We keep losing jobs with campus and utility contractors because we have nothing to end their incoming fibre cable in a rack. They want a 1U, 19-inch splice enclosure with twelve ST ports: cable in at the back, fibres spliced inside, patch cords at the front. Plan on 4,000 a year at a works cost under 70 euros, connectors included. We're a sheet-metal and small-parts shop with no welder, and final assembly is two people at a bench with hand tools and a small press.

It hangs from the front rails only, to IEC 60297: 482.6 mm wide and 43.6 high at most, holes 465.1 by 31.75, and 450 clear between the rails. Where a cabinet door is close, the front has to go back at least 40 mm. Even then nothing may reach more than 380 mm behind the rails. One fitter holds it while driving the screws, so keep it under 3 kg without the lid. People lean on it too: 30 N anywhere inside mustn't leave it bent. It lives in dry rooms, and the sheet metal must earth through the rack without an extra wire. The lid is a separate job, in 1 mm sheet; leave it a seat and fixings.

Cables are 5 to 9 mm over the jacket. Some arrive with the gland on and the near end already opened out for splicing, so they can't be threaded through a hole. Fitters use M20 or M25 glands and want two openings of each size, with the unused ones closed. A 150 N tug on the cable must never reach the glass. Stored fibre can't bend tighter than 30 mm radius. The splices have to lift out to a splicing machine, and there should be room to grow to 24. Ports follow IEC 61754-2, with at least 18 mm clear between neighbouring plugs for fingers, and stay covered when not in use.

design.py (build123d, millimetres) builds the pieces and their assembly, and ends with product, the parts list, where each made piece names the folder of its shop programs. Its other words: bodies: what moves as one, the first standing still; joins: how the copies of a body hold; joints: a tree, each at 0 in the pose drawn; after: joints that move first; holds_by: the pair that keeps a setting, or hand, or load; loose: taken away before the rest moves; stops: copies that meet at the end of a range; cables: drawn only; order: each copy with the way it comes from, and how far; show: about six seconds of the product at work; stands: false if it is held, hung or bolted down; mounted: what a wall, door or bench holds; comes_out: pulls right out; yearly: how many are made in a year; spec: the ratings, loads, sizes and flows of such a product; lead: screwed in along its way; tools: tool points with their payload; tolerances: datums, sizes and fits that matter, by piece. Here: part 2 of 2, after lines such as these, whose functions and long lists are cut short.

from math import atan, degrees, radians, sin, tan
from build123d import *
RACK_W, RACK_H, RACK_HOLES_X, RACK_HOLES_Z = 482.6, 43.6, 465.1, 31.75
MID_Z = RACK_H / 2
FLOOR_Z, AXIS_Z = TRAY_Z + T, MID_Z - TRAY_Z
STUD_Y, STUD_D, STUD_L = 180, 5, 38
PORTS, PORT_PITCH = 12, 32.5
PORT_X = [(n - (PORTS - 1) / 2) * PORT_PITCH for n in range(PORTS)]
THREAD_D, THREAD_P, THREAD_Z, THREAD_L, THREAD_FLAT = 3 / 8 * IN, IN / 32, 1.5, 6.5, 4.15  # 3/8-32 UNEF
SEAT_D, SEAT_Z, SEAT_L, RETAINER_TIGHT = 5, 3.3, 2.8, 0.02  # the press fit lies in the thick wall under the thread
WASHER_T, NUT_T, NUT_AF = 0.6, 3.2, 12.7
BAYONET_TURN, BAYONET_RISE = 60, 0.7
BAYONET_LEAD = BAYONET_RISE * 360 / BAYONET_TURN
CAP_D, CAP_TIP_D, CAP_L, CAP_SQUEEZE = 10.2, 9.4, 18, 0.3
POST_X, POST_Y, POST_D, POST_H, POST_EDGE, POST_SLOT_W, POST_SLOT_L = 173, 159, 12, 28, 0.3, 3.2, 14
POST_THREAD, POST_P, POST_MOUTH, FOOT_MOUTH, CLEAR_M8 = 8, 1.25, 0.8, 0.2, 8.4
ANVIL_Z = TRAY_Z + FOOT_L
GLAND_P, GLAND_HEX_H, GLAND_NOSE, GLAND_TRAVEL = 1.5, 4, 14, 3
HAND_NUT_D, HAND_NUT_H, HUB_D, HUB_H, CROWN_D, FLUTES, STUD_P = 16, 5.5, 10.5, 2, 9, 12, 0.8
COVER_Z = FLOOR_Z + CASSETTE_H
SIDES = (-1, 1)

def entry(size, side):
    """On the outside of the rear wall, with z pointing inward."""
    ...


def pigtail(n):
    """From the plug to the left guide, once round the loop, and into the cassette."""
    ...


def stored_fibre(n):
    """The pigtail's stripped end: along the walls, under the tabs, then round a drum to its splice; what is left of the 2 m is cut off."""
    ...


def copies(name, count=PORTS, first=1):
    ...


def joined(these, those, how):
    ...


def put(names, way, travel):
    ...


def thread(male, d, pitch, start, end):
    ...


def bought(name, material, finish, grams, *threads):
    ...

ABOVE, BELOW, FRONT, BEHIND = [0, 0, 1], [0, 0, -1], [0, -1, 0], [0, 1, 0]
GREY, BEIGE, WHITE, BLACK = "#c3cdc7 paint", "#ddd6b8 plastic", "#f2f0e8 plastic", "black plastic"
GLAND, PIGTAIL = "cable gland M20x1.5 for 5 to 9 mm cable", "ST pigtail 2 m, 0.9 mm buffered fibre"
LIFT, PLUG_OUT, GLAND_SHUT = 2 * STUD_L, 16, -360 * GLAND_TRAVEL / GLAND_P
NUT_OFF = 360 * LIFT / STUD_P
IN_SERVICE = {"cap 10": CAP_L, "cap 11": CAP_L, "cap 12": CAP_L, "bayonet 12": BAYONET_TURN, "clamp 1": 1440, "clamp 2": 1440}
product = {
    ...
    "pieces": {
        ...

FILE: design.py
        "Gland body": bought(GLAND, "PA6", "#cfd2c8 plastic", 5, thread(True, 20, GLAND_P, -10, 0), thread(True, 20, GLAND_P, GLAND_HEX_H, GLAND_NOSE)),
        "Gland cap": bought(GLAND, "PA6", "#dcdccc plastic", 3, thread(False, 20, GLAND_P, 0, 14)),
        "Gland seal": bought(GLAND, "rubber NBR", "#a82028 plastic", 2),
        "Gland locknut": bought("locknut M20x1.5", "PA6", "#c4ccc4 plastic", 2, thread(False, 20, GLAND_P, 0, 6)),
        "Split sleeve": bought("zirconia split sleeve for 2.5 mm ferrules", "ceramic", WHITE, 0.2),
        "Lock washer": bought("toothed lock washer 3/8 in", "spring steel", "nickel", 0.3),  # drawn flat

        "Adapter nut": bought("panel nut 3/8-32 UNEF", "brass C360", "nickel", 1.8, thread(False, THREAD_D, THREAD_P, 0, NUT_T)),
        "Plug body": bought(PIGTAIL, "brass C360", "nickel", 4),
        "Bayonet nut": bought(PIGTAIL, "zinc", "nickel", 4),
        "Boot": bought(PIGTAIL, "TPE", "black rubber", 0.4),
        "Marker flag": bought("self-adhesive marker flag for 0.9 mm fibre", "PET", "white plastic", 0.05),
        "Splice protector": bought("crimp splice protector 30 x 3.2 x 1.2", "aluminium 1050-H14", "aluminium", 0.2),
    },
    "bodies": {
        "frame": ["Tray-1"],
        "cassette": ["Cassette-1", "Strain relief-1", *copies("Splice holder", 2), *copies("Splice protector")],
        "cover": ["Cassette cover-1", "Data label-1", "Warning label-1"],
        "hand nut": ["Hand nut-1"],
        "gland cap": ["Gland cap-1"],
        **{f"clamp {k}": [f"Clamp screw-{k}"] for k in (1, 2)},
        **{f"cap {k}": [f"Dust cap-{k}"] for k in range(1, PORTS + 1)},
        **{f"bayonet {k}": [f"Bayonet nut-{k}"] for k in range(1, PORTS + 1)},
    },
    "joins": [
        ["Cassette stud-1", "Tray-1", "press"],  # clinched; the hand nut draws its head against the floor
        *joined([*copies("Guide pad", 4), "Fibre clip-1"], ["Tray-1"], "glue"),  # self-adhesive; the clip's own tape is left out
        *joined(copies("Fibre guide", 4), copies("Guide pad", 4), "glue"),  # the pads are double-sided tape
        *joined(["Blanking plug M20-1", *copies("Blanking plug M25", 2)], ["Tray-1"], "snap"),
        *joined(copies("Sleeve retainer"), copies("Adapter"), "press"),
        *joined(copies("Splice holder", 2), ["Cassette-1"], "snap"),
        *joined(copies("Splice protector"), copies("Splice holder", 2), "clamp"),  # each leaf is sprung back 0.2
        ["Strain relief-1", "Cassette-1", "clamp"],  # soft rubber wedged between wall and rib, with no screw
        *joined(["Data label-1", "Warning label-1"], ["Cassette cover-1"], "glue"),  # self-adhesive film
    ],
    "joints": [
        # The nut leaves the stud after about 32 mm; over the rest of its range it is only carried clear
        {"name": "hand nut", "type": "screw", "on": "frame", "moves": "hand nut", "at": [0, STUD_Y, COVER_Z], "axis": ABOVE,
         "pitch": STUD_P, "range": [0, NUT_OFF], "comes_out": True},
        {"name": "cover", "type": "slide", "on": "cassette", "moves": "cover", "at": [0, STUD_Y, COVER_Z], "axis": ABOVE,
         "range": [0, LIFT], "comes_out": True, "holds_by": "hand", "after": {"hand nut": NUT_OFF}},
        {"name": "cassette", "type": "slide", "on": "frame", "moves": "cassette", "at": [0, STUD_Y, FLOOR_Z], "axis": ABOVE,
         "range": [0, LIFT], "comes_out": True, "holds_by": "hand", "after": {"hand nut": NUT_OFF}},
        {"name": "gland cap", "type": "screw", "on": "frame", "moves": "gland cap", "at": list(entry(20, -1).position), "axis": BEHIND,
         "pitch": GLAND_P, "range": [GLAND_SHUT, 360 * GLAND_NOSE / GLAND_P], "comes_out": True},
        *[{"name": f"clamp {k}", "type": "screw", "on": "frame", "moves": f"clamp {k}", "at": [s * POST_X, POST_Y, FLOOR_Z], "axis": ABOVE,
           "pitch": POST_P, "range": [0, 360 * (POST_SLOT_L + 2) / POST_P], "comes_out": True} for k, s in enumerate(SIDES, 1)],
        *[{"name": f"cap {k}", "type": "slide", "on": "frame", "moves": f"cap {k}", "at": [x, 0, MID_Z], "axis": FRONT,
           "range": [0, CAP_L], "loose": True} for k, x in enumerate(PORT_X, 1)],
        # The plug's own spring keeps its nut on the pins. With the nut open, the plug is drawn back and lifted out; that move has no joint
        *[{"name": f"bayonet {k}", "type": "screw", "on": "frame", "moves": f"bayonet {k}", "at": [x, 0, MID_Z], "axis": BEHIND,
           "pitch": -BAYONET_LEAD, "range": [0, BAYONET_TURN], "holds_by": [f"Bayonet nut-{k}", f"Plug body-{k}"]} for k, x in enumerate(PORT_X, 1)],
    ],
    "stops": [
        *[{"joint": f"bayonet {k}", "at": end, "between": [f"Bayonet nut-{k}", f"Adapter-{k}"]} for k in range(1, PORTS + 1) for end in (0, BAYONET_TURN)],
        *[{"joint": f"clamp {k}", "at": 0, "between": [f"Clamp screw-{k}", f"Foot screw-{k}"]} for k in (1, 2)],
        {"joint": "gland cap", "at": GLAND_SHUT, "between": ["Gland cap-1", "Gland body-1"]},
    ],
    # The installer's cable is left out; the fibres end in their protectors as after splicing
    "cables": [run(n) for run in (pigtail, stored_fibre) for n in range(PORTS)],
    "order": [
        {"put": ["Tray-1"]},
        put(["Cassette stud-1"], BELOW, 45),
        put(copies("Guide pad", 4), ABOVE, 50),
        put(copies("Fibre guide", 4), ABOVE, 50),
        put(copies("Anchor post", 2), ABOVE, 50),
        put(copies("Foot screw", 2), BELOW, 20),
        put(copies("Clamp screw", 2), ABOVE, 30),
        put(["Fibre clip-1"], ABOVE, 45),
        put(["Gland body-1", "Gland seal-1", "Gland cap-1"], BEHIND, 20),
        {"put": ["Gland locknut-1"], "path": [[0, -15, 0], [0, 0, 45]]},
        put(["Blanking plug M20-1", *copies("Blanking plug M25", 2)], BEHIND, 15),
        {"group": "front", "steps": [
            {"put": ["Front plate-1"]},
            {"group": "adapters", "steps": [{"put": copies("Adapter")}, *[put(copies(name), BEHIND, 25) for name in ("Split sleeve", "Sleeve retainer")]]},
            put(["@adapters"], FRONT, 20),
            *[put(copies(name), BEHIND, 25) for name in ("Lock washer", "Adapter nut")]]},
        put(["@front"], FRONT, 25),
        *[put(copies(name, 4), FRONT, 12) for name in ("Earth washer", "Front screw")],
        *[put(names, [s, 0, 0], 35) for k, s in enumerate(SIDES)
          for names in ([f"Rack bracket-{k + 1}"], copies("Earth washer", 2, 5 + 2 * k), copies("Side screw", 2, 1 + 2 * k))],
        # A pigtail comes complete and is plugged in as one; body, nut and boot go in turn here because only the nut turns
        {"put": copies("Plug body"), "path": [[0, PLUG_OUT, 0], [0, 0, 30]]},
        *[{"put": [name], "path": [[0, -BAYONET_RISE, 0], [0, 26, 0], [0, 0, 30]], "lead": -BAYONET_LEAD, "at": [x, 0, MID_Z]}
          for name, x in zip(copies("Bayonet nut"), PORT_X)],
        {"put": copies("Boot"), "path": [[0, 10, 0], [0, 0, 30]]},
        put(copies("Marker flag"), ABOVE, 30),
        put(["Cassette-1"], ABOVE, 50),
        put([*copies("Splice holder", 2), "Strain relief-1"], ABOVE, 50),
        put(copies("Splice protector"), ABOVE, 50),
        put(["Cassette cover-1"], ABOVE, 45),
        put(["Data label-1", "Warning label-1", "Hand nut-1"], ABOVE, 40),
        put(copies("Dust cap"), FRONT, 15),
    ],
    "show": [
        {"move": IN_SERVICE, "seconds": 1.2},
        {"move": {"hand nut": NUT_OFF}, "seconds": 1.2},
        {"move": {"cover": LIFT}, "seconds": 1.5},
        {"move": {"cover": 0}, "seconds": 1.2},
        {"move": {"hand nut": 0, **dict.fromkeys(IN_SERVICE, 0)}, "seconds": 1.2},
    ],
    "tolerances": {  # the press fit alone keeps the sleeve in when a plug is drawn
        "Adapter": {"features": [{"at": [SEAT_D / 2, 0, SEAT_Z + SEAT_L / 2], "size": "JS7"}]},
        "Sleeve retainer": {"features": [{"at": [(SEAT_D + RETAINER_TIGHT) / 2, 0, SEAT_L / 2], "size": "js7"}]},
    },
    "stands": False,
    "mounted": copies("Rack bracket", 2),
    "spec": {
        "size": [RACK_W, None, RACK_H],
        "grams": 2650,
        "watts": 0,
        "mates": [["Rack bracket-1", "rack 19 1U"], ["Adapter-1", "ST adapter, IEC 61754-2"], ["Gland body-1", "M20x1.5"]],
        "swap": {"pull": FRONT, "grip": "Rack bracket-1", "tools": True},
        "loads": [{"on": "Anchor post-1", "newtons": 150, "way": BEHIND, "at": [-POST_X, POST_Y, ANVIL_Z]},
                  {"on": "Gland body-1", "newtons": 150, "way": BEHIND}],
    },
}
